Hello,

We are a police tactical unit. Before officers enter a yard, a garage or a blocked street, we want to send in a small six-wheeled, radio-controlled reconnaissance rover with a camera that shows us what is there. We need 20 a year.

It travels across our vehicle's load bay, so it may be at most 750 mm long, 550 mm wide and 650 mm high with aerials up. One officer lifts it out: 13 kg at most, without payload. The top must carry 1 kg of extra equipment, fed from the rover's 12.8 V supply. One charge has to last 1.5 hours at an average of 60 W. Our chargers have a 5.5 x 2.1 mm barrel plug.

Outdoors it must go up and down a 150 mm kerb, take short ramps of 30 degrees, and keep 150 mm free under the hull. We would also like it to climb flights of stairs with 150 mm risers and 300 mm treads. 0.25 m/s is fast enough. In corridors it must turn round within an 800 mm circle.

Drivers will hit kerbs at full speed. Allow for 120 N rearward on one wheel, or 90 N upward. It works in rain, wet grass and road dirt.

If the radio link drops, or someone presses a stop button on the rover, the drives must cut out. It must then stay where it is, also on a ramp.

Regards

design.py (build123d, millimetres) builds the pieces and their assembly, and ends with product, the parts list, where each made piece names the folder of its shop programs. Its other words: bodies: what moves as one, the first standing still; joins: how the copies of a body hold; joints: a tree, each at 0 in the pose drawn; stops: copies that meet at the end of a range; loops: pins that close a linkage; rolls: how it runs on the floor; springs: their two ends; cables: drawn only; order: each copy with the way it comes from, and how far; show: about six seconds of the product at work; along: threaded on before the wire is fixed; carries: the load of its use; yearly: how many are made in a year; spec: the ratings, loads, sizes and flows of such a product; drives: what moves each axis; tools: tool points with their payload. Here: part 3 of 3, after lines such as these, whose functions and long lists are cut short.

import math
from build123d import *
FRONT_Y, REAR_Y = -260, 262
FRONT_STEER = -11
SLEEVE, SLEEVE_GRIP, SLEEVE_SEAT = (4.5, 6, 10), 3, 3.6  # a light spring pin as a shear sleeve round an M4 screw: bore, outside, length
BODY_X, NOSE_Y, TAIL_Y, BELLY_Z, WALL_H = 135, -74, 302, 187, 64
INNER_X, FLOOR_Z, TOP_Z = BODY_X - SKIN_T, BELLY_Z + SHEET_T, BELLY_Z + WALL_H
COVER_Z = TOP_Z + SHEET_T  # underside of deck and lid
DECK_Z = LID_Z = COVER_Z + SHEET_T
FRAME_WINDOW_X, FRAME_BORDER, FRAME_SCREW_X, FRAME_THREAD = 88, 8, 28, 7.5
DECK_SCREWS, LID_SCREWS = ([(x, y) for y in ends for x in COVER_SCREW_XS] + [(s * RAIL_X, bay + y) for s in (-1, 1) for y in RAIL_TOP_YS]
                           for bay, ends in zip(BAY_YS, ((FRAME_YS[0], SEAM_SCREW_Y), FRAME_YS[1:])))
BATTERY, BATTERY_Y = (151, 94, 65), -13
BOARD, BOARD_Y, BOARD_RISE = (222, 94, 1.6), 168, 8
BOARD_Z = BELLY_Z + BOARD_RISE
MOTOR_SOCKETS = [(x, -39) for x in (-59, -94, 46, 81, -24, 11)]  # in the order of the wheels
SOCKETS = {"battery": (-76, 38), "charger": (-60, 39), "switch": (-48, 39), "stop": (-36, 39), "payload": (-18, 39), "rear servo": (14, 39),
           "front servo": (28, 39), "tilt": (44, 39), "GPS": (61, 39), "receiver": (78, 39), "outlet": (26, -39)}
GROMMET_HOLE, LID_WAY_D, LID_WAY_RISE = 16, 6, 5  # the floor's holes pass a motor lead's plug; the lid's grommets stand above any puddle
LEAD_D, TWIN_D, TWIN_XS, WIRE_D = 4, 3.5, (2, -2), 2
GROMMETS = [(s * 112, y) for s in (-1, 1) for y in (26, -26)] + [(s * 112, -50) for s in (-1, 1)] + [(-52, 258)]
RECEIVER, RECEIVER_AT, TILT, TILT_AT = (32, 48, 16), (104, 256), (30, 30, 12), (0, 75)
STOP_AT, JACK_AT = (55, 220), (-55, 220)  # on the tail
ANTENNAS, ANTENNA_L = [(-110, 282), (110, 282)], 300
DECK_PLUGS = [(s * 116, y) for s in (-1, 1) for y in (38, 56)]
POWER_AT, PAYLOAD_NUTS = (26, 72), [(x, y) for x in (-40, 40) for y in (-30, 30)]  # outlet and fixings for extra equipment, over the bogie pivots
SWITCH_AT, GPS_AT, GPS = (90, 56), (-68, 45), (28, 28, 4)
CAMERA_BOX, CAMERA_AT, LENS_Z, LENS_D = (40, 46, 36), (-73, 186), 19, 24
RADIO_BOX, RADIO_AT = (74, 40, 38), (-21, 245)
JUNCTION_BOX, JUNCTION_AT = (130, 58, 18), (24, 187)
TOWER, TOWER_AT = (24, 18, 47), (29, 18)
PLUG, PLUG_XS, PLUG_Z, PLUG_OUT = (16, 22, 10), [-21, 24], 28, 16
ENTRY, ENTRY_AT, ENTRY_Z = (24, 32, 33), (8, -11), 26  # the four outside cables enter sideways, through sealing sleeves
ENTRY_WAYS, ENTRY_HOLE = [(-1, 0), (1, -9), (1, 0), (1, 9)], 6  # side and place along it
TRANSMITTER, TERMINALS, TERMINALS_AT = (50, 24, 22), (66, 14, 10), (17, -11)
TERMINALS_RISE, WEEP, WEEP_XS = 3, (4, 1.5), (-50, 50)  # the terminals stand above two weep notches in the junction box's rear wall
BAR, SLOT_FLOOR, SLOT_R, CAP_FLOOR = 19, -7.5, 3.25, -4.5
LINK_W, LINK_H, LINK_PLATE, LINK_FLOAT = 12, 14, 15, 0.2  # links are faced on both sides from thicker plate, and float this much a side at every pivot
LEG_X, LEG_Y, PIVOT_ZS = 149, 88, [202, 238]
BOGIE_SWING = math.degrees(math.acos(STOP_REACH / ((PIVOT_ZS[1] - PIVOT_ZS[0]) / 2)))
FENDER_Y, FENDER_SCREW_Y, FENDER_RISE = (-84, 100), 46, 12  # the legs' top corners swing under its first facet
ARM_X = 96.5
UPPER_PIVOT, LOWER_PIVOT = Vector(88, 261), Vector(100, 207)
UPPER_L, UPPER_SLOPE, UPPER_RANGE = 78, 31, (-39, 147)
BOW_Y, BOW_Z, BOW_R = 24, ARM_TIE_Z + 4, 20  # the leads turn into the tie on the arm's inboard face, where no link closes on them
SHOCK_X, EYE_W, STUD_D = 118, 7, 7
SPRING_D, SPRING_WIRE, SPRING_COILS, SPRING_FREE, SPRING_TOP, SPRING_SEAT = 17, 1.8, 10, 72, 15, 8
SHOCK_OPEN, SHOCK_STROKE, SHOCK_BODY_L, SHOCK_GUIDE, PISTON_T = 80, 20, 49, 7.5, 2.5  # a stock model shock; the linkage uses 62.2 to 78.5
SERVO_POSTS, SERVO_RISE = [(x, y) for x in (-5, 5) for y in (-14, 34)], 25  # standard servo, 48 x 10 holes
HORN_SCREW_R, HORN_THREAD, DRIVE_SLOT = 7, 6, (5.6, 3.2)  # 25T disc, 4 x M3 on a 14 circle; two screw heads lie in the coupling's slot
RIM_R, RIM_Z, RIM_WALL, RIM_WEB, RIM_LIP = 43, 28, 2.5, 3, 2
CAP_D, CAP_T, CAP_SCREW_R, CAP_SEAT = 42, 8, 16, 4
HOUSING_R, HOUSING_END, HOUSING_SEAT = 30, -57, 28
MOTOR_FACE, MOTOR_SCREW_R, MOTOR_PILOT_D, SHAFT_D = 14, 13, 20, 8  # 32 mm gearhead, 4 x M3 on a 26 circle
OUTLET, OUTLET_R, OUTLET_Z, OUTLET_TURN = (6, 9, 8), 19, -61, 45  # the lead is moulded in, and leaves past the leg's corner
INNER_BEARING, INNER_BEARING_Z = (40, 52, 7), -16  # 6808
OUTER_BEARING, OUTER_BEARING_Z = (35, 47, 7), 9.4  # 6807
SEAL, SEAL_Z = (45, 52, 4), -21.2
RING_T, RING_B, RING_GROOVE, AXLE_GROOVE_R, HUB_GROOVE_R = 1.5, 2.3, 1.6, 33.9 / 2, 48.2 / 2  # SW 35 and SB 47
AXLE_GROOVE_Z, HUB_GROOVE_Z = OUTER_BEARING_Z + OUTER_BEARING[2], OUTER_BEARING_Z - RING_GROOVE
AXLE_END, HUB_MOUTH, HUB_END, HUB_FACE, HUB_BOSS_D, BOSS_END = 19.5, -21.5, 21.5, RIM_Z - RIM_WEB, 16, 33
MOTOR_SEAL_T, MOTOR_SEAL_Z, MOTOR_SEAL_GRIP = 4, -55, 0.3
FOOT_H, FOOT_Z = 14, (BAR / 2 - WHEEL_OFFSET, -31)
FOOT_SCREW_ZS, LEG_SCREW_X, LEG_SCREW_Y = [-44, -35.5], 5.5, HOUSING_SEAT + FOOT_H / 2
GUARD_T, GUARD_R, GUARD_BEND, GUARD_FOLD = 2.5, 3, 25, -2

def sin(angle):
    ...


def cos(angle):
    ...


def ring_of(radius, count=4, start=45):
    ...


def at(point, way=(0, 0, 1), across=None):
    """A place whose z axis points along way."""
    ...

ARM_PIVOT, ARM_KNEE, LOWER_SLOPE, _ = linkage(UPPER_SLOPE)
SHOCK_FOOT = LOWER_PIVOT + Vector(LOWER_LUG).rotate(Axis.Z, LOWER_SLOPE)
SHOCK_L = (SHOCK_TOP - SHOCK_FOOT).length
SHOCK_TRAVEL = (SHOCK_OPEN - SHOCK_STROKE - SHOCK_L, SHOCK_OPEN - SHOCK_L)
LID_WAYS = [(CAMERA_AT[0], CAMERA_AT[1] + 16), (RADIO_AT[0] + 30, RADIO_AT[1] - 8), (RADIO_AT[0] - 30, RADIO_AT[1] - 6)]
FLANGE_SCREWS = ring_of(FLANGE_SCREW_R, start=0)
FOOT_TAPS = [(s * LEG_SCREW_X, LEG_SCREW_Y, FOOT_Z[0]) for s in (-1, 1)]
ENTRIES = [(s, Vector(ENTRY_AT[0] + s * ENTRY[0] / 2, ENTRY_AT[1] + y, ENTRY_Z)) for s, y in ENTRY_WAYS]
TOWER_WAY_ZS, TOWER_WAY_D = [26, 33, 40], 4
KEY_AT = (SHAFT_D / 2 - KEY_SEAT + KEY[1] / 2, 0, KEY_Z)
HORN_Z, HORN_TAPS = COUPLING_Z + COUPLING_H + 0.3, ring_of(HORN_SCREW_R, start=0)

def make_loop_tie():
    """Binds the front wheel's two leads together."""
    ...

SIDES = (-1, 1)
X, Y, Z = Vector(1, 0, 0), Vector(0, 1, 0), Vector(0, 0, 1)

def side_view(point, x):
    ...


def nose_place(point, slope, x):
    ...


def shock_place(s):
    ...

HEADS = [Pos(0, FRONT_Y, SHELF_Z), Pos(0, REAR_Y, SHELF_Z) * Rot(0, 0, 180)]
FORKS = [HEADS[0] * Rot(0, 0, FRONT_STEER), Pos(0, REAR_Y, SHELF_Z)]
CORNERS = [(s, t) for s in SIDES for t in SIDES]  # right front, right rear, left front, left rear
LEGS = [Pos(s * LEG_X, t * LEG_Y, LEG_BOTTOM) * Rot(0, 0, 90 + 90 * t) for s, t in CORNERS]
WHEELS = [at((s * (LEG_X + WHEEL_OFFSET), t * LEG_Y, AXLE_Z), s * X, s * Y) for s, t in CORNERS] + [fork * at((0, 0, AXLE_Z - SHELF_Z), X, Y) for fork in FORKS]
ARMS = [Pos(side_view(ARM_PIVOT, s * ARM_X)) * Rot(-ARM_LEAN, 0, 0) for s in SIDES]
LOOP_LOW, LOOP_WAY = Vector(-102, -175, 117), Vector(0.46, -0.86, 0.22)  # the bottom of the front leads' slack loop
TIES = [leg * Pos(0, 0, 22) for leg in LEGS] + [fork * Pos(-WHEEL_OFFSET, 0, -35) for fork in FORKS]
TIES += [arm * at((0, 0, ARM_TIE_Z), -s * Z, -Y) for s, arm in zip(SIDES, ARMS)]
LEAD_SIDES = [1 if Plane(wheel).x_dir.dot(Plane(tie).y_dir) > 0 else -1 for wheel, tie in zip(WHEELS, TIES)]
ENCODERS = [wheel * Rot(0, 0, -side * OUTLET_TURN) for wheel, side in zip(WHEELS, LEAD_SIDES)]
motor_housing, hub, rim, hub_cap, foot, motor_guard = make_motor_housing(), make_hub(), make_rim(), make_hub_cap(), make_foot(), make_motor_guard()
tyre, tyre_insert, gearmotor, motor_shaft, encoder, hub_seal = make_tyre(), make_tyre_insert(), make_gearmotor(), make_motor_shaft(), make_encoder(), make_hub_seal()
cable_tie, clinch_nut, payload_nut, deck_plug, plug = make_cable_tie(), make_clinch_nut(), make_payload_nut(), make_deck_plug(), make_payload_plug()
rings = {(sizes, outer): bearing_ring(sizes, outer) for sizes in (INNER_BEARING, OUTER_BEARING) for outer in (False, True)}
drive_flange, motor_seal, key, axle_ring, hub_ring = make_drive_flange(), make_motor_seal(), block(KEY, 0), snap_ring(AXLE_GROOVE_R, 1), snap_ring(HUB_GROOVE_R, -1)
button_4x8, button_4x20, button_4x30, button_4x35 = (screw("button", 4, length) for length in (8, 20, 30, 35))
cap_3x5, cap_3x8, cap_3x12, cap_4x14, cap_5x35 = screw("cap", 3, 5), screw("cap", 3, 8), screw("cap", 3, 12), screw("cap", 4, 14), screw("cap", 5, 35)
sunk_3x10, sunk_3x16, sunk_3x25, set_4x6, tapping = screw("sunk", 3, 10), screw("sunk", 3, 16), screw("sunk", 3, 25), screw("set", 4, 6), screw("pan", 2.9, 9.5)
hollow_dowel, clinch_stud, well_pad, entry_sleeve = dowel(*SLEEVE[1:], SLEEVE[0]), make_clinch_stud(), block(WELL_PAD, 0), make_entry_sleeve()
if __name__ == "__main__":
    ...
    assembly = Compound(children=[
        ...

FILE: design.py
        *[wheel * motor_housing for wheel in WHEELS],  # Motor housing
        *[wheel * gearmotor for wheel in WHEELS],  # Gearmotor
        *[wheel * motor_shaft for wheel in WHEELS],  # Motor shaft
        *[place * encoder for place in ENCODERS],  # Encoder
        *[wheel * Pos(x, y, AXLE_END) * sunk_3x10 for wheel in WHEELS for x, y in ring_of(MOTOR_SCREW_R)],  # Motor screw
        *[wheel * Pos(0, 0, MOTOR_SEAL_Z) * motor_seal for wheel in WHEELS],  # Motor seal
        *[wheel * Pos(KEY_AT) * key for wheel in WHEELS],  # Shaft key
        *[wheel * foot for wheel in WHEELS],  # Foot
        *[wheel * at((0, HOUSING_SEAT + FOOT_H, z), Y) * button_4x20 for wheel in WHEELS for z in FOOT_SCREW_ZS],  # Foot screw
        *[wheel * Pos(0, 0, FOOT_Z[0] - BAR - GUARD_T) * motor_guard for wheel in WHEELS],  # Motor guard
        *[wheel * at((x, y, z - BAR - GUARD_T), -Z) * button_4x35 for wheel in WHEELS for x, y, z in FOOT_TAPS],  # Leg screw
        *[wheel * Pos(x, y, z + SLEEVE_GRIP - SLEEVE[2]) * hollow_dowel for wheel in WHEELS for x, y, z in FOOT_TAPS],  # Foot dowel
        *[wheel * Pos(0, 0, INNER_BEARING_Z) * rings[INNER_BEARING, False] for wheel in WHEELS],  # Large bearing inner
        *[wheel * Pos(0, 0, INNER_BEARING_Z) * rings[INNER_BEARING, True] for wheel in WHEELS],  # Large bearing outer
        *[wheel * Pos(0, 0, OUTER_BEARING_Z) * rings[OUTER_BEARING, False] for wheel in WHEELS],  # Small bearing inner
        *[wheel * Pos(0, 0, OUTER_BEARING_Z) * rings[OUTER_BEARING, True] for wheel in WHEELS],  # Small bearing outer
        *[wheel * Pos(0, 0, SEAL_Z) * hub_seal for wheel in WHEELS],  # Hub seal
        *[wheel * hub for wheel in WHEELS],  # Hub
        *[wheel * Pos(0, 0, OUTER_BEARING_Z - RING_T) * hub_ring for wheel in WHEELS],  # Hub ring
        *[wheel * Pos(0, 0, AXLE_GROOVE_Z + RING_GROOVE - RING_T) * axle_ring for wheel in WHEELS],  # Axle ring
        *[wheel * drive_flange for wheel in WHEELS],  # Drive flange
        *[wheel * Pos(x, y, HUB_FACE) * sunk_3x10 for wheel in WHEELS for x, y in FLANGE_SCREWS],  # Flange screw
        *[wheel * rim for wheel in WHEELS],  # Rim
        *[wheel * tyre for wheel in WHEELS],  # Tyre
        *[wheel * tyre_insert for wheel in WHEELS],  # Tyre insert
        *[wheel * Pos(0, 0, RIM_Z) * hub_cap for wheel in WHEELS],  # Hub cap
        *[wheel * Pos(x, y, RIM_Z + CAP_SEAT) * cap_3x12 for wheel in WHEELS for x, y in ring_of(CAP_SCREW_R)],  # Cap screw
        *[place * cable_tie for place in TIES],  # Cable tie
        at(LOOP_LOW, LOOP_WAY, (X + Z).project_to_plane(Plane((0, 0, 0), z_dir=LOOP_WAY))) * make_loop_tie(),  # Loop tie-1
    ])


# The product
WHEEL_NAMES = ["right front", "right rear", "left front", "left rear", "front", "rear"]
SIDE_NAMES, END_NAMES = ["right", "left"], ["front", "rear"]
CARRIERS = [f"{name} leg" for name in WHEEL_NAMES[:4]] + [f"{name} fork" for name in END_NAMES]
BOGIE_LINKS = [f"{side} {level} link" for side in SIDE_NAMES for level in ("lower", "upper")]
PIN_BODIES = [CARRIERS[i // 2 * 2 + t] for i in range(4) for t in (0, 1)] + ["frame", "nose", "frame", "nose"] * 2
BUSH_BODIES = [link for link in BOGIE_LINKS for _ in SIDES] + [f"{side} {level} nose link" for side in SIDE_NAMES for level in ("upper", "upper", "lower", "lower")]
BUSH_LINKS = [f"Bogie link-{i // 2 + 1}" for i in range(8)] + [f"{level} link-{k}" for k in (1, 2) for level in ("Upper", "Upper", "Lower", "Lower")]


def nth(names, k, each=1):
    """The k-th set of copies (from 0) of the pieces named."""
    return [f"{name}-{k * each + i + 1}" for name in names.split(", ") for i in range(each)]


def every(name, count):
    return nth(name, 0, count)


def spot(place, x=0, y=0, z=0):
    return (place * Pos(x, y, z)).position


def heading(place, x=0, y=0, z=0):
    return spot(place, x, y, z) - place.position


def made(name, material="aluminium 6061-T6", finish="aluminium"):
    return {name: {"folder": name.lower().replace(" ", "_"), "material": material, "finish": finish}}


def bought(names, what, finish=None, **more):
    return {name: {"bought": what, **({"finish": finish} if finish else {}), **more} for name in names.split(", ")}


def thread(male, d, pitch, a, b):
    return {"male": male, "d": d, "pitch": pitch, "from": a, "to": b}


def bearing(name, what, grams):
    return bought(f"{name} inner", what, "steel", material="bearing steel 100Cr6", grams=0.4 * grams) | bought(f"{name} outer", what, "steel", material="bearing steel 100Cr6", grams=0.6 * grams)


SHEET, STAINLESS = "aluminium 5052-H32", "stainless steel 303"
# 7000 rpm and 16 mN m/A at the motor, 78% through the gears: 7 N m at the bridges' limit of 3 A, and 0.28 m/s.
GEARMOTOR = "DC gear motor 12 V 15 W, 32 mm steel planetary gearhead 196:1 with 8 mm keyed shaft, 36 rpm, 2.5 N m, 3 A peak"
SERVO = "waterproof digital metal-gear servo 40 x 20 mm 6 V 2.4 N m 180 deg with 25T servo-saver disc"
SHOCK = f"oil shock absorber {SHOCK_OPEN} mm, stroke {SHOCK_STROKE}"
PANEL_PLUG = "sealed snap-in panel connector 16 x 10, IP67, with gasket and plug"
TYRE = "mini-stud model truck tyre 150 x 80 with foam insert"
pieces = {}
for name in ("Floor", "Side plate", "Nose plate", "Tail plate", "Deck", "Lid", "Tray", "Battery strap", "Right fender", "Left fender", "Motor guard"):
    pieces |= made(name, SHEET)
for name in ("Cross frame", "Cross bar", "Seam bar", "Rail", "Pivot block", "Bogie link", "Leg", "Post", "Upper link", "Lower link", "Rear support", "Steering block", "Motor housing", "Hub",
             "Drive flange", "Hub cap", "Foot"):
    pieces |= made(name)
for name in ("Pivot stub", "Pivot pin", "Shock stud", "Kingpin"):
    pieces |= made(name, STAINLESS, "stainless steel")
for name in ("Camera housing", "Transmitter housing", "Junction box"):
    pieces |= made(name, "PA12", "white plastic")

for piece in [
    made("Arm", finish="white paint"), made("Fork", finish="white paint"), made("Yoke", SHEET, "white paint"), made("Servo hood", "aluminium 6063-T6"),
    made("Rim", "PA6", "white plastic"), made("Coupling", "brass C360", "brass"),
    made("Travel stop", "rubber EPDM", "black rubber"), made("Bump pad", "rubber EPDM", "black rubber"), made("Droop pad", "rubber EPDM", "black rubber"),
    made("Motor seal", "rubber EPDM", "black rubber"),
    made("Lid gasket", "foam", "grey rubber"), made("Spring", "stainless steel 304", "blackened steel"),
    made("Controller board", "FR4", "green plastic"),
    bought("Side screw, End screw, Floor screw, Deck screw, Lid screw, Block screw", "ISO7380 M3x8", "stainless steel"),
    bought("Board screw, Hood screw, Tray screw", "ISO7380 M3x6"), bought("Fender screw, Seam screw", "ISO7380 M3x20", "blackened steel"),
    bought("Pin screw", "ISO7380 M4x8", "blackened steel"), bought("Foot screw", "ISO7380 M4x20"), bought("Yoke screw", "ISO7380 M4x30", "blackened steel"),
    bought("Shock screw", "ISO7380 M4x30"), bought("Leg screw", "ISO7380 M4x35"), bought("Servo screw", "ISO4762 M3x8"), bought("Horn screw", "ISO4762 M3x5"), bought("Cap screw", "ISO4762 M3x12"),
    bought("Post screw", "ISO4762 M4x14"), bought("Stub screw", "ISO4762 M5x35", "blackened steel"),
    bought("Stub washer", "large washer ISO 7093 M5", "blackened steel", material="stainless steel 304", grams=1.4),
    bought("Head screw", "ISO10642 M3x16"), bought("Support screw", "ISO10642 M3x25"), bought("Motor screw, Flange screw", "ISO10642 M3x10"), bought("Coupling screw", "ISO4026 M4x6"),
    bought("Box screw", "TAPPING 2.9x9.5"), bought("Floor nut", "CLINCH M3"), bought("Strap stud", "STUD M3x10"), bought("Strap nut", "ISO10511 M3"), bought("Standoff", "STANDOFF M3x8"),
    bought("Cross pin", "spring pin 3 x 18", "stainless steel", material="stainless spring steel 301", grams=0.6),
    bought("Stop pin", "spring pin 5 x 18", "stainless steel", material="stainless spring steel 301", grams=1.7),
    bought("Lid spacer", "spacer 6 x 3.2 x 1.5", "aluminium", material="aluminium 6061-T6", grams=0.1),
    bought("Battery pad", "self-adhesive foam strip 20 x 3", "grey rubber", material="foam", grams=1),
    bought("Well pad", "self-adhesive foam strip 10 x 5", "grey rubber", material="foam", grams=0.5),
    bought("Tray seal", "neutral-cure silicone sealant, grey", "grey rubber", material="silicone", grams=3),
    bought("Yoke dowel, Foot dowel", "spring pin 6 x 10, light", "stainless steel", material="stainless spring steel 301", grams=0.9),
    bought("Yoke washer", "thick washer 4.3 x 9 x 1.6", "blackened steel", material="spring steel", grams=0.6),
    bought("Post dowel", "ISO2338 3x12"), bought("Antenna nut", "ISO4035 M6"), bought("Charge jack", "JACK 5.5x2.1"),
    bought("Jack nut, Connector nut", "panel nut M8x1", "steel", material="brass C360", grams=1, threads=[thread(False, 8, 1, (0, 0, 0), (0, 0, 2))]),
    bought("Fender spacer", f"spacer 6 x 3.2 x {FENDER_RISE}", "aluminium", material="aluminium 6061-T6", grams=0.7),
    bought("Servo post", "hexagon spacer M3 x 25 male-female", "blackened steel", material="free-cutting steel 11SMnPb30", grams=4,
           threads=[thread(True, 3, 0.5, (0, 0, 0), (0, 0, -6)), thread(False, 3, 0.5, (0, 0, SERVO_RISE), (0, 0, SERVO_RISE - 8))]),
    bearing("Large bearing", "ball bearing 6808-2RS 40x52x7", 33), bearing("Small bearing", "ball bearing 6807-2RS 35x47x7", 29),
    bought("Link bush", "PTFE-lined flanged bronze bush 10x12x7", "bronze", material="phosphor bronze", grams=3),
    bought("Kingpin bush", "PTFE-lined flanged bronze bush 12x14x9", "bronze", material="phosphor bronze", grams=4.5),
    bought("Pivot bush", "polymer flanged bush 6x7x6", "dark grey plastic", material="PA6-GF30", grams=0.15),
    bought("Axle ring", "snap ring for shafts SW 35", "blackened steel", material="spring steel", grams=2.9, flexible=True),
    bought("Hub ring", "snap ring for bores SB 47", "blackened steel", material="spring steel", grams=3.7, flexible=True),
    bought("Shaft key", "parallel key DIN 6885 B 3x3x12", "steel", material="steel C45", grams=0.8),
    bought("Hub seal", "shaft seal G 45x52x4", "black rubber", material="rubber NBR", grams=4),
    bought("Gearmotor", GEARMOTOR, "steel", material="mild steel S235", grams=275,
           threads=[thread(False, 3, 0.5, (x, y, MOTOR_FACE), (x, y, MOTOR_FACE - 6)) for x, y in ring_of(MOTOR_SCREW_R)]),
    bought("Motor shaft", GEARMOTOR, "steel", material="steel C45", grams=11),
    bought("Encoder", "potted magnetic motor encoder 5 V two-channel, with a moulded-in flying lead for motor and encoder", "#6b4430 plastic", material="PA6-GF30", grams=8),
    bought("Servo", SERVO, "black plastic", material="PA6-GF30", grams=60),
    bought("Servo horn", SERVO, "#d9772b paint", material="aluminium 6061-T6", grams=9,
           threads=[thread(False, 3, 0.5, (x, y, HORN_Z), (x, y, HORN_Z + HORN_THREAD)) for x, y in HORN_TAPS]),
    bought("Shock body", SHOCK, "aluminium", material="aluminium 6061-T6", grams=12), bought("Shock rod", SHOCK, "steel", material="stainless steel 304", grams=5),
    bought("Spring seat", "slotted spring seat clip 18 mm", "aluminium", material="aluminium 6061-T6", grams=1),
    bought("Tyre", TYRE, "black rubber", material="rubber NR", grams=150), bought("Tyre insert", TYRE, "grey rubber", material="foam", grams=18),
    bought("Grommet", "slit strain-relief grommet, hole 16, for a 4 mm cable", "black rubber", material="rubber EPDM", grams=1.2),
    bought("Twin grommet", "slit strain-relief grommet, hole 16, for two 3.5 mm cables", "black rubber", material="rubber EPDM", grams=1.2),
    bought("Lid grommet", "sealing grommet with a long nose, hole 6, for a 2 mm cable", "black rubber", material="rubber EPDM", grams=0.3),
    bought("Tower grommet", "sealing grommet, hole 4, for a 2 mm cable", "black rubber", material="rubber EPDM", grams=0.1),
    bought("Drain valve", "umbrella check valve 16 mm, opens at 1 mbar", "black rubber", material="silicone", grams=0.3),
    bought("Camera plug", "tethered blanking plug, hole 4", "#7a2a30 rubber", material="silicone", grams=0.2),
    bought("Jack cap", "tethered sealing cap for a 5.5 mm power jack", "black rubber", material="rubber EPDM", grams=0.5),
    bought("Battery rest", "self-adhesive rubber strip 10 x 2", "black rubber", material="rubber EPDM", grams=1.8),
    bought("Terminal pad", "double-sided closed-cell foam tape 14 x 3", "grey rubber", material="foam", grams=0.4),
    bought("Entry sleeve", "sealing strain-relief grommet, hole 6, for a 4 mm cable", "black rubber", material="rubber EPDM", grams=0.4),
    bought("Terminal strip", "terminal block 8-way 10 A", "white plastic", material="PA6", grams=14),
    bought("Cable tie, Loop tie", "cable tie 3.5 mm", "white plastic", material="PA6", grams=0.4, flexible=True),
    bought("Battery", "LiFePO4 battery 12.8 V 7.5 Ah with protection board and thermistor, 25 A", "black plastic", material="ABS", grams=1000),
    bought("Receiver", "command radio modem 900 MHz 5 V 0.5 W", "black plastic", material="ABS", grams=30),
    bought("Tilt sensor", "two-axis tilt sensor module 5 V, I2C", "black plastic", material="ABS", grams=12),
    bought("GPS antenna", "GPS receiver with patch antenna 5 V", "white plastic", material="ASA", grams=10),
    bought("Video transmitter", "video transmitter 2.4 GHz 12 V 3 W", "aluminium", material="aluminium 6061-T6", grams=40),
    bought("Camera", "sealed bullet camera 24 mm 12 V 1 W", "#e4e6ee plastic", material="ASA", grams=30),
    bought("Payload plug", PANEL_PLUG, "black plastic", material="PA6", grams=4), bought("Plug gasket", PANEL_PLUG, "black rubber", material="rubber EPDM", grams=0.1),
    bought("Deck connector", "sealed round panel connector M8 4 A with plug", "black plastic", material="PA6", grams=6, threads=[thread(True, 8, 1, (0, 0, 0), (0, 0, -9))]),
    bought("Payload outlet", "sealed round panel connector M8 4 A with cap", "black plastic", material="PA6", grams=5, threads=[thread(True, 8, 1, (0, 0, 0), (0, 0, -9))]),
    bought("Payload nut", "blind self-clinching nut M3", "stainless steel", material="stainless steel 303", grams=2.1, threads=[thread(False, 3, 0.5, (0, 0, -0.9), (0, 0, 6.1))]),
    bought("Main switch", "sealed toggle switch 28 V 5 A", "blackened steel", material="PA6", grams=5, threads=[thread(True, 6, 0.75, (0, 0, -3), (0, 0, 5))]),
    bought("Switch nut", "panel nut M6x0.75", "steel", material="brass C360", grams=0.5, threads=[thread(False, 6, 0.75, (0, 0, 0), (0, 0, 1.6))]),
    bought("Stop button", "latching emergency stop button 16 mm 24 V 3 A", "#c0281e plastic", material="PA6", grams=18, threads=[thread(True, 16, 1, (0, 0, 0), (0, 0, -12))]),
    bought("Stop button nut", "panel nut M16x1", "black plastic", material="PA6", grams=1, threads=[thread(False, 16, 1, (0, 0, 0), (0, 0, 3))]),
    bought("Video antenna", "whip antenna 2.4 GHz, stud mount", "black plastic", material="PA6", grams=30, threads=[thread(True, 6, 1, (0, 0, 0), (0, 0, -8))]),
    bought("Command antenna", "whip antenna 900 MHz, stud mount", "black plastic", material="PA6", grams=25, threads=[thread(True, 6, 1, (0, 0, 0), (0, 0, -8))]),
]:
    pieces |= piece

bodies = {"frame": ["Floor-1"], "jack cap": ["Jack cap-1"]}
bodies["nose"] = ["Yoke-1", "Servo hood-1"] + every("Arm", 2) + every("Yoke dowel, Yoke washer, Yoke screw, Hood screw, Head screw, Servo post, Servo screw", 4) + nth("Steering block, Servo", 0)
bodies["nose"] += every("Kingpin bush, Droop pad", 2) + nth("Cable tie", 3, 2) + ["Loop tie-1"]
for i, link in enumerate(BOGIE_LINKS):
    bodies[link] = nth("Bogie link", i) + nth("Link bush", i, 2)
for k, side in enumerate(SIDE_NAMES):
    bodies[f"{side} upper link"] += [f"{side.title()} fender-1"] + nth("Fender spacer, Fender screw", k, 2)
    bodies[f"{side} upper nose link"] = nth("Upper link", k) + nth("Shock stud, Shock screw", 2 * k)
    bodies[f"{side} lower nose link"] = nth("Lower link", k) + nth("Shock stud, Shock screw", 2 * k + 1)
    bodies[f"{side} shock"] = nth("Shock body", k)
    bodies[f"{side} shock rod"] = nth("Shock rod, Spring seat", k)
for k, (name, carrier) in enumerate(zip(WHEEL_NAMES, CARRIERS)):
    bodies[carrier] = nth("Leg, Travel stop, Stop pin", k) if k < 4 else nth("Fork, Kingpin, Cross pin, Coupling, Coupling screw, Servo horn", k - 4) + nth("Horn screw", k - 4, 2)
    bodies[carrier] += nth("Motor housing, Gearmotor, Motor seal, Encoder, Foot, Motor guard, Large bearing inner, Small bearing inner, Axle ring, Cable tie", k)
    bodies[carrier] += nth("Foot screw, Foot dowel, Leg screw", k, 2) + nth("Motor screw", k, 4)
    bodies[f"{name} wheel"] = nth("Hub, Hub ring, Drive flange, Motor shaft, Shaft key, Large bearing outer, Small bearing outer, Hub seal, Rim, Tyre, Tyre insert, Hub cap", k)
    bodies[f"{name} wheel"] += nth("Flange screw, Cap screw", k, 4)
for i, (pin_body, bush_body) in enumerate(zip(PIN_BODIES, BUSH_BODIES)):
    bodies[pin_body] += nth("Pivot pin, Pin screw", i)
    bodies[bush_body] += nth("Pivot bush", i, 2)

# Every machine screw and set screw goes in with medium threadlocker, which has no join of its own
# The hull's plates and the payload boxes are bedded in sealant, which is drawn only where it fills the tray's corners
joins = [[copy, "Floor-1", "press"] for copy in every("Floor nut", 4) + every("Standoff", 6) + every("Strap stud", 2)]
joins += [[copy, "Deck-1", "press"] for copy in every("Payload nut", 4)]
joins += [["Tray seal-1", sheet, "glue"] for sheet in ("Tray-1", "Floor-1")] + [[copy, "Tray-1", "glue"] for copy in every("Well pad", 4) + every("Battery rest", 2)]
joins += [["Drain valve-1", "Tray-1", "snap"], ["Camera plug-1", "Camera housing-1", "snap"]]
joins += [[copy, "Floor-1", "snap"] for copy in every("Grommet", 6) + ["Twin grommet-1"]] + [[copy, "Transmitter housing-1", "snap"] for copy in every("Payload plug", 2)]
joins += [["Lid gasket-1", "Seam bar-1", "glue"], ["Camera-1", "Camera housing-1", "glue"], ["Battery pad-1", "Battery strap-1", "glue"]]
joins += [[*nth(pair, k), "glue"] for pair in ("Bump pad, Post", "Droop pad, Arm") for k in range(2)]
# Double-sided tape, which is not drawn, holds the small modules
joins += [["Receiver-1", "Floor-1", "glue"], ["Tilt sensor-1", "Floor-1", "glue"], ["GPS antenna-1", "Deck-1", "glue"], ["Video transmitter-1", "Lid-1", "glue"],
          ["Terminal pad-1", "Lid-1", "glue"], ["Terminal strip-1", "Terminal pad-1", "glue"]]
joins += [[copy, "Lid-1", "snap"] for copy in every("Lid grommet", 3)] + [[copy, "Junction box-1", "snap"] for copy in every("Entry sleeve", 4) + every("Tower grommet", 3)]
joins += [[bush, link, "press"] for i, link in enumerate(BUSH_LINKS) for bush in nth("Pivot bush", i, 2)]
joins += [[f"Link bush-{i + 1}", f"Bogie link-{i // 2 + 1}", "press"] for i in range(8)]
joins += [[f"Kingpin bush-{i + 1}", f"Steering block-{i // 2 + 1}", "press"] for i in range(4)]
joins += [[copy, "Cross frame-1", "press"] for copy in every("Post dowel", 4)] + [[copy, "Yoke-1", "press"] for copy in every("Yoke dowel", 4)]
joins += [[*nth(pair, k), "press"] for pair in ("Stop pin, Leg", "Travel stop, Stop pin") for k in range(4)]
joins += [[tie, member, "tie"] for tie, member in zip(every("Cable tie", 8), every("Leg", 4) + every("Fork, Arm", 2))]
for k in range(2):
    joins += [[*nth("Kingpin, Fork", k), "glue"], [*nth("Cross pin, Fork", k), "press"]]
    joins += [[*nth("Spring seat, Shock rod", k), "clamp"]]  # the seat clips over the rod, and the spring holds it down on the eye
for k in range(6):
    joins += [[*nth(f"{part}, Hub", k), "press"] for part in ("Large bearing outer", "Small bearing outer", "Hub seal")]
    joins += [[*nth("Tyre, Rim", k), "glue"], [*nth("Hub ring, Hub", k), "snap"], [*nth("Axle ring, Motor housing", k), "snap"]]
    joins += [[*nth("Shaft key, Motor shaft", k), "press"], [*nth("Motor seal, Gearmotor", k), "press"]] + [[copy, f"Foot-{k + 1}", "press"] for copy in nth("Foot dowel", k, 2)]
    joins += [[*nth("Encoder, Gearmotor", k), "press"]]  # its magnet is pressed on the rear shaft, and its board soldered to the motor's tabs


def hinge(name, on, moves, point, axis=X, swing=None, **more):
    return {"name": name, "type": "hinge", "on": on, "moves": moves, "at": point, "axis": axis, **({"range": swing} if swing else {}), **more}


LIFT_RANGE = [slope - UPPER_SLOPE for slope in UPPER_RANGE]
BOGIE_RANGE = [-BOGIE_SWING, BOGIE_SWING]
# Nose and bogies are moved by uneven ground, with the rover on its wheels
joints = [hinge("nose lift", "frame", "right upper nose link", side_view(UPPER_PIVOT, -ARM_X), -X, LIFT_RANGE, holds_by="load", lifted=True),
          hinge("nose tilt", "right upper nose link", "nose", side_view(ARM_PIVOT, -ARM_X), -X),
          hinge("left upper nose pivot", "frame", "left upper nose link", side_view(UPPER_PIVOT, ARM_X), -X, LIFT_RANGE),
          hinge("front steering", "nose", "front fork", HEADS[0].position, Z, [-90 - FRONT_STEER, 90 - FRONT_STEER]),
          hinge("rear steering", "frame", "rear fork", HEADS[1].position, Z, [-90, 90]),
          {"name": "jack cap", "type": "slide", "on": "frame", "moves": "jack cap", "at": (JACK_AT[0], TAIL_Y, JACK_AT[1]), "axis": Y, "range": [0, 15], "loose": True}]
loops = [{"between": ["left upper nose link", "nose"], "at": side_view(ARM_PIVOT, ARM_X), "axis": X}]
stops = [{"joint": joint, "at": end, "between": [f"Lower link-{k + 1}", stop]}
         for k, joint in enumerate(("nose lift", "left upper nose pivot")) for end, stop in zip(LIFT_RANGE, nth("Droop pad, Bump pad", k))]
springs = []
for k, (s, side) in enumerate(zip(SIDES, SIDE_NAMES)):
    shock = shock_place(s)
    joints += [hinge(f"{side} lower nose pivot", "frame", f"{side} lower nose link", side_view(LOWER_PIVOT, s * ARM_X), -X),
               hinge(f"{side} shock eye", f"{side} upper nose link", f"{side} shock", shock.position),
               {"name": f"{side} shock stroke", "type": "slide", "on": f"{side} shock", "moves": f"{side} shock rod", "at": shock.position, "axis": heading(shock, z=-1), "range": SHOCK_TRAVEL},
               hinge(f"{side} bogie", "frame", f"{side} lower link", (s * LEG_X, 0, PIVOT_ZS[0]), -X, BOGIE_RANGE, lifted=True),
               hinge(f"{side} upper pivot", "frame", f"{side} upper link", (s * LEG_X, 0, PIVOT_ZS[1]), -X)]
    loops += [{"between": [f"{side} lower nose link", "nose"], "at": side_view(ARM_KNEE, s * ARM_X), "axis": X},
              {"between": [f"{side} shock rod", f"{side} lower nose link"], "at": side_view(SHOCK_FOOT, s * SHOCK_X), "axis": X}]
    springs += [{"copy": f"Spring-{k + 1}", "from": [f"{side} shock rod", spot(shock, z=SPRING_SEAT - SHOCK_L)], "to": [f"{side} shock", spot(shock, z=-SPRING_TOP)]}]
    for e, t in enumerate(SIDES):
        carrier = CARRIERS[2 * k + e]
        joints += [hinge(f"{carrier} pivot", f"{side} lower link", carrier, (s * LEG_X, t * LEG_Y, PIVOT_ZS[0]))]
        loops += [{"between": [f"{side} upper link", carrier], "at": (s * LEG_X, t * LEG_Y, PIVOT_ZS[1]), "axis": X}]
        stops += [{"joint": f"{side} bogie", "at": BOGIE_RANGE[e], "between": [f"Bogie link-{2 * k + 1}", f"Travel stop-{2 * k + e + 1}"]}]
joints += [hinge(f"{name} wheel", carrier, f"{name} wheel", wheel.position, heading(wheel, z=1) * (-1 if k < 2 else 1)) for k, (name, carrier, wheel) in enumerate(zip(WHEEL_NAMES, CARRIERS, WHEELS))]
drives = [{"joint": f"{name} wheel", "by": nth("Gearmotor, Motor shaft", k), "rated": 2.5, "peak": 7, "speed": 216} for k, name in enumerate(WHEEL_NAMES)]
drives += [{"joint": f"{name} steering", "by": nth("Servo, Servo horn", k), "rated": 0.8, "peak": 2.4, "speed": 300} for k, name in enumerate(END_NAMES)]


def put(copies, way=None, travel=30):
    return {"put": [copies] if isinstance(copies, str) else copies, **({"from": way, "travel": travel} if way else {})}


def group(name, *steps):
    return {"group": name, "steps": list(steps)}


def pinned(indices, s):
    """Pins go in from inboard, and their screws from outboard."""
    return [put([f"Pivot pin-{i + 1}" for i in indices], -s * X, 22), put([f"Pin screw-{i + 1}" for i in indices], s * X, 12)]


def bushed(link, s):
    """Each eye of a link takes a bush from either side."""
    bushes = nth("Pivot bush", link, 4)
    return [put(bushes[::2], -s * X, 10), put(bushes[1::2], s * X, 10)]


def drive_fitted(k):
    out = heading(WHEELS[k], z=1)
    return [put(f"@drive {k + 1}", out, 40), put(nth("Motor guard", k), -out, 15), put(nth("Leg screw", k, 2), -out, 40), {"put": nth("Cable tie", k), "in_place": "tied"}]


# The harness is laid once the board is in; the slit grommets and the ties go on with it, later than they stand here
order = []
for k, wheel in enumerate(WHEELS):
    out = heading(wheel, z=1)
    order += [group(f"hub {k + 1}", put(nth("Hub", k)), put(nth("Hub ring", k), out, 20), put(nth("Small bearing inner, Small bearing outer", k), out, 20),
                    put(nth("Large bearing inner, Large bearing outer", k), -out, 20), put(nth("Hub seal", k), -out, 10)),
              group(f"motor {k + 1}", put(nth("Gearmotor, Motor shaft", k)), put(nth("Shaft key", k), heading(wheel, x=1), 10)),
              group(f"drive {k + 1}", put(nth("Motor housing", k)), put(f"@motor {k + 1}", -out, 95), put(nth("Motor screw", k, 4), out), put(nth("Motor seal", k), -out),
                    put(nth("Encoder", k), -out), put(nth("Foot", k), Z), put(nth("Foot screw", k, 2), Z), put(nth("Foot dowel", k, 2), -out, 10),
                    put(f"@hub {k + 1}", out, 60), put(nth("Axle ring", k), out, 20), put(nth("Drive flange", k), out, 20), put(nth("Flange screw", k, 4), out)),
              group(f"wheel {k + 1}", put(nth("Rim", k)), put(nth("Tyre, Tyre insert", k), -out, 75))]
for k, (end, place) in enumerate(zip(END_NAMES, FORKS)):
    order += [group(f"{end} block", put(nth("Steering block", k)), put(nth("Kingpin bush", 2 * k), -Z), put(nth("Kingpin bush", 2 * k + 1), Z)),
              group(f"{end} fork", put(nth("Fork", k)), put(nth("Kingpin", k), Z), put(nth("Cross pin", k), heading(place, y=-1))),
              group(f"{end} servo", put(nth("Servo, Servo horn", k)), put(nth("Horn screw", k, 2), -Z)),
              group(f"{end} head", put(["Yoke-1", "Rear support-1"][k]), put(f"@{end} block", Z), put(nth("Head screw", k, 4), -Z), put(f"@{end} fork", -Z, 50),
                    put(nth("Coupling", k), Z), put(nth("Coupling screw", k), heading(place, y=-1)), put(nth("Servo post", k, 4), Z), put(f"@{end} servo", Z),
                    put(nth("Servo screw", k, 4), Z), *(drive_fitted(4) if k == 0 else []))]
for i in range(4):
    s = SIDES[i // 2]
    order += [group(f"link {i + 1}", put(nth("Bogie link", i)), *bushed(i, s), put(nth("Link bush", 2 * i), -s * X), put(nth("Link bush", 2 * i + 1), s * X)),
              group(f"leg {i + 1}", put(nth("Leg", i)), put(nth("Travel stop", i), heading(LEGS[i], y=1)), put(nth("Stop pin", i), -s * X), *drive_fitted(i))]
for k, (s, side) in enumerate(zip(SIDES, SIDE_NAMES)):
    order += [group(f"{side} bogie", put(f"@leg {2 * k + 1}"), put(f"@link {2 * k + 1}", Y), put(f"@link {2 * k + 2}", Y), put(f"@leg {2 * k + 2}", Y), *pinned(range(4 * k, 4 * k + 4), s)),
              group(f"{side} side", put(nth("Side plate", k)), put(nth("Pivot block", k), -s * X), put(nth("Block screw", k, 4), s * X)),
              group(f"{side} arm", put(nth("Arm", k)), put(nth("Droop pad", k), heading(ARMS[k], y=1))),
              group(f"{side} upper", put(nth("Upper link", k)), *bushed(4 + 2 * k, s)),
              group(f"{side} lower", put(nth("Lower link", k)), *bushed(5 + 2 * k, s)),
              group(f"{side} shock", put(nth("Shock body, Shock rod", k)), put(nth("Spring", k), heading(shock_place(s), z=-1), 70), put(nth("Spring seat", k), heading(shock_place(s), y=-1)))]
nose_steps = [put("@front head"), put("Servo hood-1", Z, 70), put(nth("Hood screw", 0, 2), -X, 10), put(nth("Hood screw", 1, 2), X, 10)]
for k, (s, side) in enumerate(zip(SIDES, SIDE_NAMES)):
    nose_steps += [put(nth("Yoke dowel", k, 2), s * X, 10), put(f"@{side} arm", s * X), put(nth("Yoke washer", k, 2), s * X), put(nth("Yoke screw", k, 2), s * X, 35),
                   put(f"@{side} upper", heading(ARMS[k], y=1)), put(f"@{side} lower", heading(ARMS[k], y=1)), *pinned([9 + 4 * k, 11 + 4 * k], s)]
order += [group("nose", *nose_steps),
          group("strap", put("Battery strap-1"), put("Battery pad-1", -Z, 60)),
          group("tray", put("Tray-1"), put(every("Well pad", 4) + every("Battery rest", 2), Z), put("Drain valve-1", -Z), {"put": ["Tray seal-1"], "in_place": "poured"}),
          group("front frame", put("Cross frame-1"), put(every("Post dowel", 4), -Y)),
          group("middle frame", put("Cross frame-2"), put("Seam bar-1", -Y), put(every("Seam screw", 2), -Y)),
          group("junction", put("Junction box-1"), put("Entry sleeve-1", -X), put(every("Entry sleeve", 4)[1:], X), put(every("Tower grommet", 3), -X, 8)),
          group("camera", put("Camera housing-1"), put("Camera-1", -Y, 40), put("Camera plug-1", -X)),
          group("radio", put("Transmitter housing-1"), put(every("Plug gasket", 2), -Y), put(every("Payload plug", 2), -Y)),
          group("lid", put("Lid-1"), put(every("Lid grommet", 3), -Z), put(["Video transmitter-1", "Terminal pad-1"], Z), put("Terminal strip-1", Z),
                put("@junction", Z, 40), put("@camera", Z, 40), put("@radio", Z, 40),
                put(every("Box screw", 6), -Z), put(["Video antenna-1", "Command antenna-1"], Z), put(every("Antenna nut", 2), -Z)),
          group("deck", put("Deck-1"), put(every("Payload nut", 4), -Z), put(every("Deck connector", 4) + ["Payload outlet-1"], Z), put(every("Connector nut", 5), -Z), put("Main switch-1", -Z), put("Switch nut-1", Z), put("GPS antenna-1", Z)),
          group("tail", put("Tail plate-1"), put(["Stop button-1", "Charge jack-1"], Y, 40), put(["Stop button nut-1", "Jack nut-1"], -Y, 40), put("Jack cap-1", Y)),
          put("Floor-1"), put(every("Floor nut", 4), Z), put(every("Standoff", 6) + every("Strap stud", 2), -Z), put(every("Grommet", 6) + ["Twin grommet-1"], -Z),
          put("@front frame", Z), put("@middle frame", Z), put("Cross frame-3", Z),
          put([f"Rail-{n}" for n in (1, 2, 5, 6)], Z), put("Cross bar-1", Z), put(every("Floor screw", 14), -Z),
          put("Nose plate-1", -Y), put(nth("End screw", 0, 8), -Y), put(every("Post", 2), -Y), put(every("Post screw", 4), Y, 18), put(every("Bump pad", 2), -Y),
          put("@tail", Y, 40), put(nth("End screw", 1, 8), Y)]
for k, (s, side) in enumerate(zip(SIDES, SIDE_NAMES)):
    screws = nth("Side screw", k, 18)
    order += [put(f"@{side} side", s * X), put(screws[:12], s * X), put(nth("Rail", 2 * k + 1, 2), Z), put(screws[12:], s * X)]
order += [put("@rear head", -Z, 70), put(every("Support screw", 4), -Z), *drive_fitted(5), put("@nose", -Y, 60)]
for k, (s, side) in enumerate(zip(SIDES, SIDE_NAMES)):
    order += [*pinned([8 + 4 * k, 10 + 4 * k], s), put(nth("Shock stud", k, 2), s * X), put(f"@{side} shock", s * X, 15), put(nth("Shock screw", k, 2), s * X, 35),
              {"put": nth("Cable tie", 6 + k), "in_place": "tied"}]
for k, (s, side) in enumerate(zip(SIDES, SIDE_NAMES)):
    order += [put(nth("Pivot stub", k, 2), s * X), put(f"@{side} bogie", s * X, 50), put(nth("Stub washer", k, 2), s * X), put(nth("Stub screw", k, 2), s * X, 40),
              put(nth("Fender spacer", k, 2), Z), put(f"{side.title()} fender-1", Z), put(nth("Fender screw", k, 2), Z)]
order += [put("Controller board-1", Z, 70), put(every("Board screw", 6), Z, 70), put(["Receiver-1", "Tilt sensor-1"], Z, 70),
          put("@tray", -Z), put(every("Tray screw", 4), -Z), put("Battery-1", Z, 90), put("@strap", Z, 70), put(every("Strap nut", 2), Z, 70),
          {"put": ["Loop tie-1"], "in_place": "tied"}]
for k, wheel in enumerate(WHEELS):
    out = heading(wheel, z=1)
    order += [put(f"@wheel {k + 1}", out, 80), put(nth("Hub cap", k), out), put(nth("Cap screw", k, 4), out)]
order += [put("Lid gasket-1", Z), put(every("Lid spacer", len(DECK_SCREWS + LID_SCREWS)), Z),
          put("@deck", Z), put(every("Deck screw", len(DECK_SCREWS)), Z), put("@lid", Z), put(every("Lid screw", len(LID_SCREWS)), Z)]


def cable(diameter, finish, *legs):
    """Each leg is a body and its points; the cable runs through them in a smooth line."""
    way = [(body, Vector(point)) for body, *points in legs for point in points]
    steps = [(b[1] - a[1]).normalized() for a, b in zip(way, way[1:])]
    return {"d": diameter, "finish": finish, "through": [[body, point, (before + after).normalized()] for (body, point), before, after in zip(way, steps[:1] + steps, steps + steps[-1:])]}


def from_board(socket, *rises):
    """Up out of a socket of the controller board."""
    return [(socket[0], BOARD_Y + socket[1], BOARD_Z + BOARD[2] + z) for z in (0.5, 8, *rises)]


def through_floor(k, dx=0):
    return [(GROMMETS[k][0] + dx, GROMMETS[k][1], BELLY_Z + z) for z in (9, 3.5, -1, -2.5)]


def through_lid(k):
    return [(*LID_WAYS[k], z) for z in (LID_Z + LID_WAY_RISE + 1, LID_Z + LID_WAY_RISE, TOP_Z, TOP_Z - 1)]


def down_to_motor(k, dx=0):
    """Under the leg's tie, and in a bow to the encoder's strain relief."""
    bow = [spot(WHEELS[k], LEAD_SIDES[k] * x, y, OUTLET_Z + dx) for x, y in ((15.5, 32), (17.5, 23))]
    return [spot(TIES[k], dx, TIE_CABLE_Y, 6), spot(TIES[k], dx, TIE_CABLE_Y, -4), *bow, *[spot(ENCODERS[k], 0, OUTLET_R + out, OUTLET_Z + dx) for out in (2, 0)]]


def bogie_lead(k):
    """It leaves the floor on the far side of the pivot, which gives it slack for the whole swing."""
    s, t = CORNERS[k]
    (x, y), z, sag = GROMMETS[k], 222 + 4 * t, 170.5 - 2.5 * t
    socket = MOTOR_SOCKETS[k]
    lane = s * min(abs(socket[0]), FRAME_WINDOW_X - 10)
    inside = from_board(socket) + [((socket[0] + 2 * lane) / 3, 123, z - 3), (lane + s * 3, 106, z), (s * 92, 80, z), (x, y + 30, z), (x, y + 6, z - 8)]
    return cable(LEAD_D, "black rubber", ("frame", *inside, *through_floor(k), (x, y + t * 6, sag + 3), (s * 117, t * 6, sag), (s * 133, t * 37, 176)),
                 (BOGIE_LINKS[k // 2 * 2], (s * 146, t * 54, 187)), (CARRIERS[k], (s * LEG_X, t * 74, 177), (s * LEG_X, t * 80, 158), *down_to_motor(k)))


def nose_way(k, dx):
    """From the belly, along the inboard side of a lower link, and in a bow through the tie on its arm."""
    s, r, off = SIDES[k], BOW_R + 0.7 * dx, TIE_CABLE_Y + (dx + 1) / 2  # the outer lead rides up on the inner one, clear of the yoke's corner
    link = nose_place(LOWER_PIVOT, LOWER_SLOPE, s * (ARM_X - TIE_CABLE_Y) - LINK_W / 2)
    return [("frame", *through_floor(4 + k, dx), (s * 110 + dx, -55 - dx / 2, 168 + dx / 2), (s * 96 + dx, -75 - dx / 2, 159 + dx)),
            (f"{SIDE_NAMES[k]} lower nose link", spot(link, -5, dx - 30, s * 1.5), spot(link, 17, dx - 18), spot(link, 40, dx - 5, s * 3)),
            ("nose", *[spot(ARMS[k], -s * off, BOW_Y - r * cos(turn), BOW_Z - r * sin(turn)) for turn in range(-90, 61, 30)])]


def front_lead(finish, dx):
    x, socket = -112 + dx, (MOTOR_SOCKETS[4][0] + dx, MOTOR_SOCKETS[4][1])
    inside = from_board(socket) + [(socket[0], 124, 228), (socket[0] - 4, 106, 234), (-88 + dx, 66 - dx, 236), (x, 20, 236), (x, -26, 234), (x, -45, 220)]
    loop = [(-92 + dx, -173 - dx / 2, 193 - dx), (-108 + dx, -146 - dx, 167 - dx / 2), (-115 + dx, -135 - dx, 138), (-112 + dx, -149 - dx, 119 + dx), LOOP_LOW + (X + Z) * dx, (-88 + dx, -197, 131 + dx)]
    return cable(TWIN_D, finish, ("frame", *inside), *nose_way(0, dx), ("nose", *loop), ("front fork", (-73 + dx, -213, 151 + dx), (-60 + dx, -229, 155 + dx), *down_to_motor(4, dx)))


def lid_point(box_at, x, y, z):
    return (box_at[0] + x, box_at[1] + y, LID_Z + z)


def arch(finish, plug, way, *points):
    """From a deck connector to the junction box."""
    x, y = DECK_PLUGS[plug]
    s, mouth = ENTRIES[way]
    inside = [(mouth.X + s * out, mouth.Y, ENTRY_Z) for out in (11, -2)] + [(mouth.X - s * 10, mouth.Y - ENTRY_WAYS[way][1] / 6, 21), (mouth.X - s * 14, mouth.Y - ENTRY_WAYS[way][1] / 2, TERMINALS_RISE + TERMINALS[2])]
    return cable(LEAD_D, finish, ("frame", (x, y, DECK_Z + 20), (x, y, DECK_Z + 24), *points, *[lid_point(JUNCTION_AT, *p) for p in inside]))


def under_deck(plug):
    (x, y), s = DECK_PLUGS[plug], SIDES[plug // 2]
    socket = (SOCKETS["payload"][0] + 3 * (plug - 1.5), SOCKETS["payload"][1] - 1.5)
    return cable(2, "red rubber", ("frame", *from_board(socket), (socket[0], 197, 228), (socket[0] + s * 10, 160, 234), (s * 56, 114, 238 - plug % 2 * 3), (s * 92, y + 14, 233),
                                   (x - s * 9, y + 2, 232), (x, y, DECK_Z - 14), (x, y, DECK_Z - 9)))


def board_lead(diameter, finish, socket, *points, dx=0):
    return cable(diameter, finish, ("frame", *from_board((SOCKETS[socket][0] + dx, SOCKETS[socket][1])), *points))


# Supply rails
#   Battery, 12.8 V, 25 A: pack -> 4 mm leads -> board plug -> 25 A blade fuse. The charge jack joins behind it through
#     a 5 A fuse and a diode, so that its pin is dead with no charger in it.
#   Motor rail, 12.8 V, 21 A: fuse -> relay -> six 4 A fast fuses -> six MOSFET bridges with dead time. A comparator on each bridge's shunt
#     holds it to 3 A, whatever the controller does, and its fuse clears a shorted lead. The relay's coil runs through the main
#     switch, the stop button, a latch and the controller's watchdog transistor, so any of them cuts all eight drives.
#     The controller reads the stop line. Releasing the button starts nothing: the latch waits for the operator's reset.
#   Servo rail, 6 V, 5 A: motor rail -> step-down converter -> front and rear servo leads.
#   Payload rail, 12.8 V, 1 A: its own resettable fuse and transistor -> deck connectors -> arches -> terminal strip in the
#     junction box -> transmitter and camera.
#   Payload outlet, 12.8 V, 2 A: its own resettable fuse and transistor -> capped deck connector for extra equipment.
#   Logic rail, 5 V, 1 A: resettable fuse -> main switch -> step-down converter -> controller, encoders, receiver, tilt sensor, GPS.
# Each wheel has one six-core flying lead (motor on 2 x 0.35 mm2; 5 V, ground, A and B on 0.08), moulded into its encoder. Its only plug is
# at its bridge's socket, in the hull. The front wheel's is split into a black motor lead and a grey encoder lead.
# Braking: six relays drop with the motor rail's, and their back contacts short the windings, with or without a battery.
# Through 196:1 the shorted motors let the rover creep 3 cm/s at most on 35 degrees, and their friction holds it on lesser slopes.
# A lead is drawn as one round cable, without its cores and plugs, and its loose spans ride with the nearest link
TIE_CABLE_Y = BAR / 2 + 2.3
BATTERY_END = BATTERY_Y + BATTERY[1] / 2
cables = [bogie_lead(k) for k in range(4)] + [front_lead(finish, dx) for finish, dx in zip(("black rubber", "grey rubber"), TWIN_XS)]
cables += [
    cable(LEAD_D, "black rubber", ("frame", *from_board(MOTOR_SOCKETS[5]), (10, 134, 219), (2, 152, 226), (-30, 186, 229), (-42, 222, 225), (-49, 250, 212), *through_floor(6),
                                   (-56, 254, 177), (-75, 243, 173), (-93, 254, 173), (-95, 280, 172), (-82, 302, 170)), ("rear fork", (-66, 298, 164), (-60, 280, 158), *down_to_motor(5))),
    cable(LEAD_D, "black rubber", ("frame", *from_board(SOCKETS["front servo"]), (30, 198, 224), (50, 160, 232), (72, 114, 234), (100, 60, 232), (106, 10, 236), (110, -26, 234), (112, -45, 220)),
          *nose_way(1, 0), ("nose", (76, -180, 196), (56, -180, 198), (30, -194, 213), (6, -208, 232), (0, -220, 238), (0, FRONT_Y + 30, 238))),
    board_lead(3, "black rubber", "rear servo", (12, 209, 222), (4, 218, 236), (0, 226, 238), (0, REAR_Y - 30, 238)),
    *[board_lead(4, finish, "battery", (-76 + dx, 199, 219), (-72 + dx, 176, 222), (-60 + dx, 114, 212), (-56 + 3 * dx, 60, 210), (-56 + 3 * dx, BATTERY_END, 210), dx=dx)
      for finish, dx in (("red rubber", -2.5), ("black rubber", 2.5))],
    board_lead(3, "black rubber", "charger", (-60, 213, 217), (-57, 240, 220), (JACK_AT[0], 275, JACK_AT[1]), (JACK_AT[0], TAIL_Y - 13, JACK_AT[1])),
    board_lead(3, "red rubber", "stop", (-33, 207, 219), (-14, 208, 226), (30, 214, 228), (52, 236, 222), (STOP_AT[0], 258, STOP_AT[1]), (STOP_AT[0], TAIL_Y - 32, STOP_AT[1])),
    board_lead(3, "red rubber", "switch", (-46, 200, 217), (-20, 165, 218), (60, 114, 214), (86, 72, 218), (SWITCH_AT[0], SWITCH_AT[1] + 2, 230), (*SWITCH_AT, COVER_Z - 10)),
    board_lead(3, "grey rubber", "receiver", (82, 210, 216), (96, 220, 214), (104, 228, 206), (RECEIVER_AT[0], 236, FLOOR_Z + RECEIVER[2])),
    board_lead(3, "grey rubber", "tilt", (44, 200, 215), (36, 170, 216), (6, 114, 216), (0, 84, 214), (*TILT_AT, 206), (*TILT_AT, FLOOR_Z + TILT[2])),
    board_lead(3, "grey rubber", "GPS", (60, 200, 218), (40, 165, 223), (-24, 114, 222), (-60, 62, 226), (GPS_AT[0], GPS_AT[1] + 1, 240), (*GPS_AT, 247), (*GPS_AT, DECK_Z)),
    *[under_deck(plug) for plug in range(4)],
    board_lead(3, "red rubber", "outlet", (POWER_AT[0], 122, 222), (POWER_AT[0], 106, 231), (POWER_AT[0], POWER_AT[1] + 9, 232), (*POWER_AT, DECK_Z - 14), (*POWER_AT, DECK_Z - 9)),
    arch("grey rubber", 0, 1, (-108, 42, 289), (-88, 52, 286), (-45, 85, 272), (6, 115, 264), (50, 138, 268), (68, 156, 276)),
    arch("black rubber", 1, 0, (-107, 61, 289), (-72, 104, 290), (-32, 152, 284), (-10, 172, 281)),
    arch("black rubber", 2, 3, (122, 35, 298), (130, 32, 319), (124, 44, 337), (110, 65, 342), (94, 112, 324), (82, 160, 297), (72, 180, 284)),
    arch("grey rubber", 3, 2, (122, 52, 296), (130, 49, 313), (121, 63, 329), (99, 110, 312), (76, 156, 290), (67, 172, 282)),
    # Coaxial leads to the whips, with a loop that lets the lid be lifted, and the camera's lead to the transmitter
    cable(2.5, "black rubber", ("frame", (RECEIVER_AT[0], 272, FLOOR_Z + RECEIVER[2]), (RECEIVER_AT[0], 271, 212), (100, 258, 226), (82, 245, 233), (68, 262, 237),
                                (80, 282, 235), (100, 283, 232), (*ANTENNAS[1], 241), (*ANTENNAS[1], LID_Z - 8))),
    cable(WIRE_D, "black rubber", ("frame", lid_point(RADIO_AT, 25, 0, 18), lid_point(RADIO_AT, 30, -5, 14), *through_lid(1), (0, 228, 246), (-24, 226, 243),
                                   (-80, 262, 234), (-104, 278, 232), (*ANTENNAS[0], 241), (*ANTENNAS[0], LID_Z - 8))),
    cable(WIRE_D, "black rubber", ("frame", lid_point(CAMERA_AT, 0, 9, LENS_Z), lid_point(CAMERA_AT, 0, 15, 14), *through_lid(0), (-64, 210, 243),
                                   (-54, 232, 243), *through_lid(2)[::-1], lid_point(RADIO_AT, -29, -4, 14), lid_point(RADIO_AT, -25, 0, 18))),
]
cables += [cable(WIRE_D, "red rubber", ("frame", *[lid_point(RADIO_AT, x - inward * k, y, z) for k, y, z in ((0, -14, PLUG_Z), (0, -9, PLUG_Z), (1, -3, PLUG_Z - 1.5), (2, 0, TRANSMITTER[2]))]))
           for x, inward in zip(PLUG_XS, (-2, 2))]
TOWER_FACE = (JUNCTION_AT[0] + TOWER_AT[0] - TOWER[0] / 2, JUNCTION_AT[1] + TOWER_AT[1])
for plug, finish, z, rise, lane in zip((0, 0, 1), ("black rubber", "red rubber", "red rubber"), TOWER_WAY_ZS, (-2, -4, 2), (-2, 1, 4)):
    x, y = RADIO_AT[0] + PLUG_XS[plug], RADIO_AT[1] - RADIO_BOX[1] / 2 - PLUG_OUT
    cables += [cable(WIRE_D, finish, ("frame", (x, y, LID_Z + PLUG_Z + rise / 2), (x + 2, y - 6, LID_Z + PLUG_Z + rise / 2), (x + 12, y - 11, LID_Z + PLUG_Z + rise),
                                      (TOWER_FACE[0] - 12, TOWER_FACE[1] - 2, LID_Z + z), *[(TOWER_FACE[0] + dx, TOWER_FACE[1], LID_Z + z) for dx in (-3, -1.5, 4, 5)],
                                      *[lid_point(JUNCTION_AT, TOWER_AT[0] + lane, dy, dz) for dy, dz in ((18, z - 7), (17, 15), (9, 9), (TERMINALS_AT[1] + TERMINALS[1] / 2, 8))]))]

product = {
    "name": "Six-wheeled reconnaissance rover",
    "yearly": 20,
    "pieces": pieces, "bodies": bodies, "joins": joins, "joints": joints, "loops": loops, "stops": stops, "springs": springs, "drives": drives,
    "rolls": {"along": [0, -1, 0], "wheels": [[f"{name} wheel", f"Tyre-{k + 1}"] for k, name in enumerate(WHEEL_NAMES)]},
    "tools": [{"on": "Deck-1", "at": (0, 0, DECK_Z), "payload_kg": 1}],  # over the bogie pivots, where it loads no end wheel
    "carries": [{"on": ["Deck-1"], "newtons": 10}],
    "cables": cables,
    "order": order,
    "show": [{"move": {"front steering": -FRONT_STEER}, "seconds": 0.4},
             {"move": {"roll": 400}, "seconds": 1.5},
             {"move": {"nose lift": 80}, "seconds": 0.9},
             {"move": {"nose lift": 0, "right bogie": 25, "left bogie": 25}, "seconds": 0.9},
             {"move": {"right bogie": 0, "left bogie": 0}, "seconds": 0.6},
             {"move": {"front steering": 90 - FRONT_STEER, "rear steering": -90}, "seconds": 1},
             {"move": {"front steering": 0, "rear steering": 0}, "seconds": 1}],
    "spec": {"grams": 10000, "volts": 12.8, "watts": 60, "run_hours": 1.5,
             # A step met at full speed by the front wheel and by a bogie wheel, and five times a bogie wheel's share of the weight
             "loads": [{"on": "Rim-5", "newtons": 120, "way": Y}, {"on": "Rim-3", "newtons": 120, "way": Y}, {"on": "Rim-1", "newtons": 90, "way": Z}]},
}
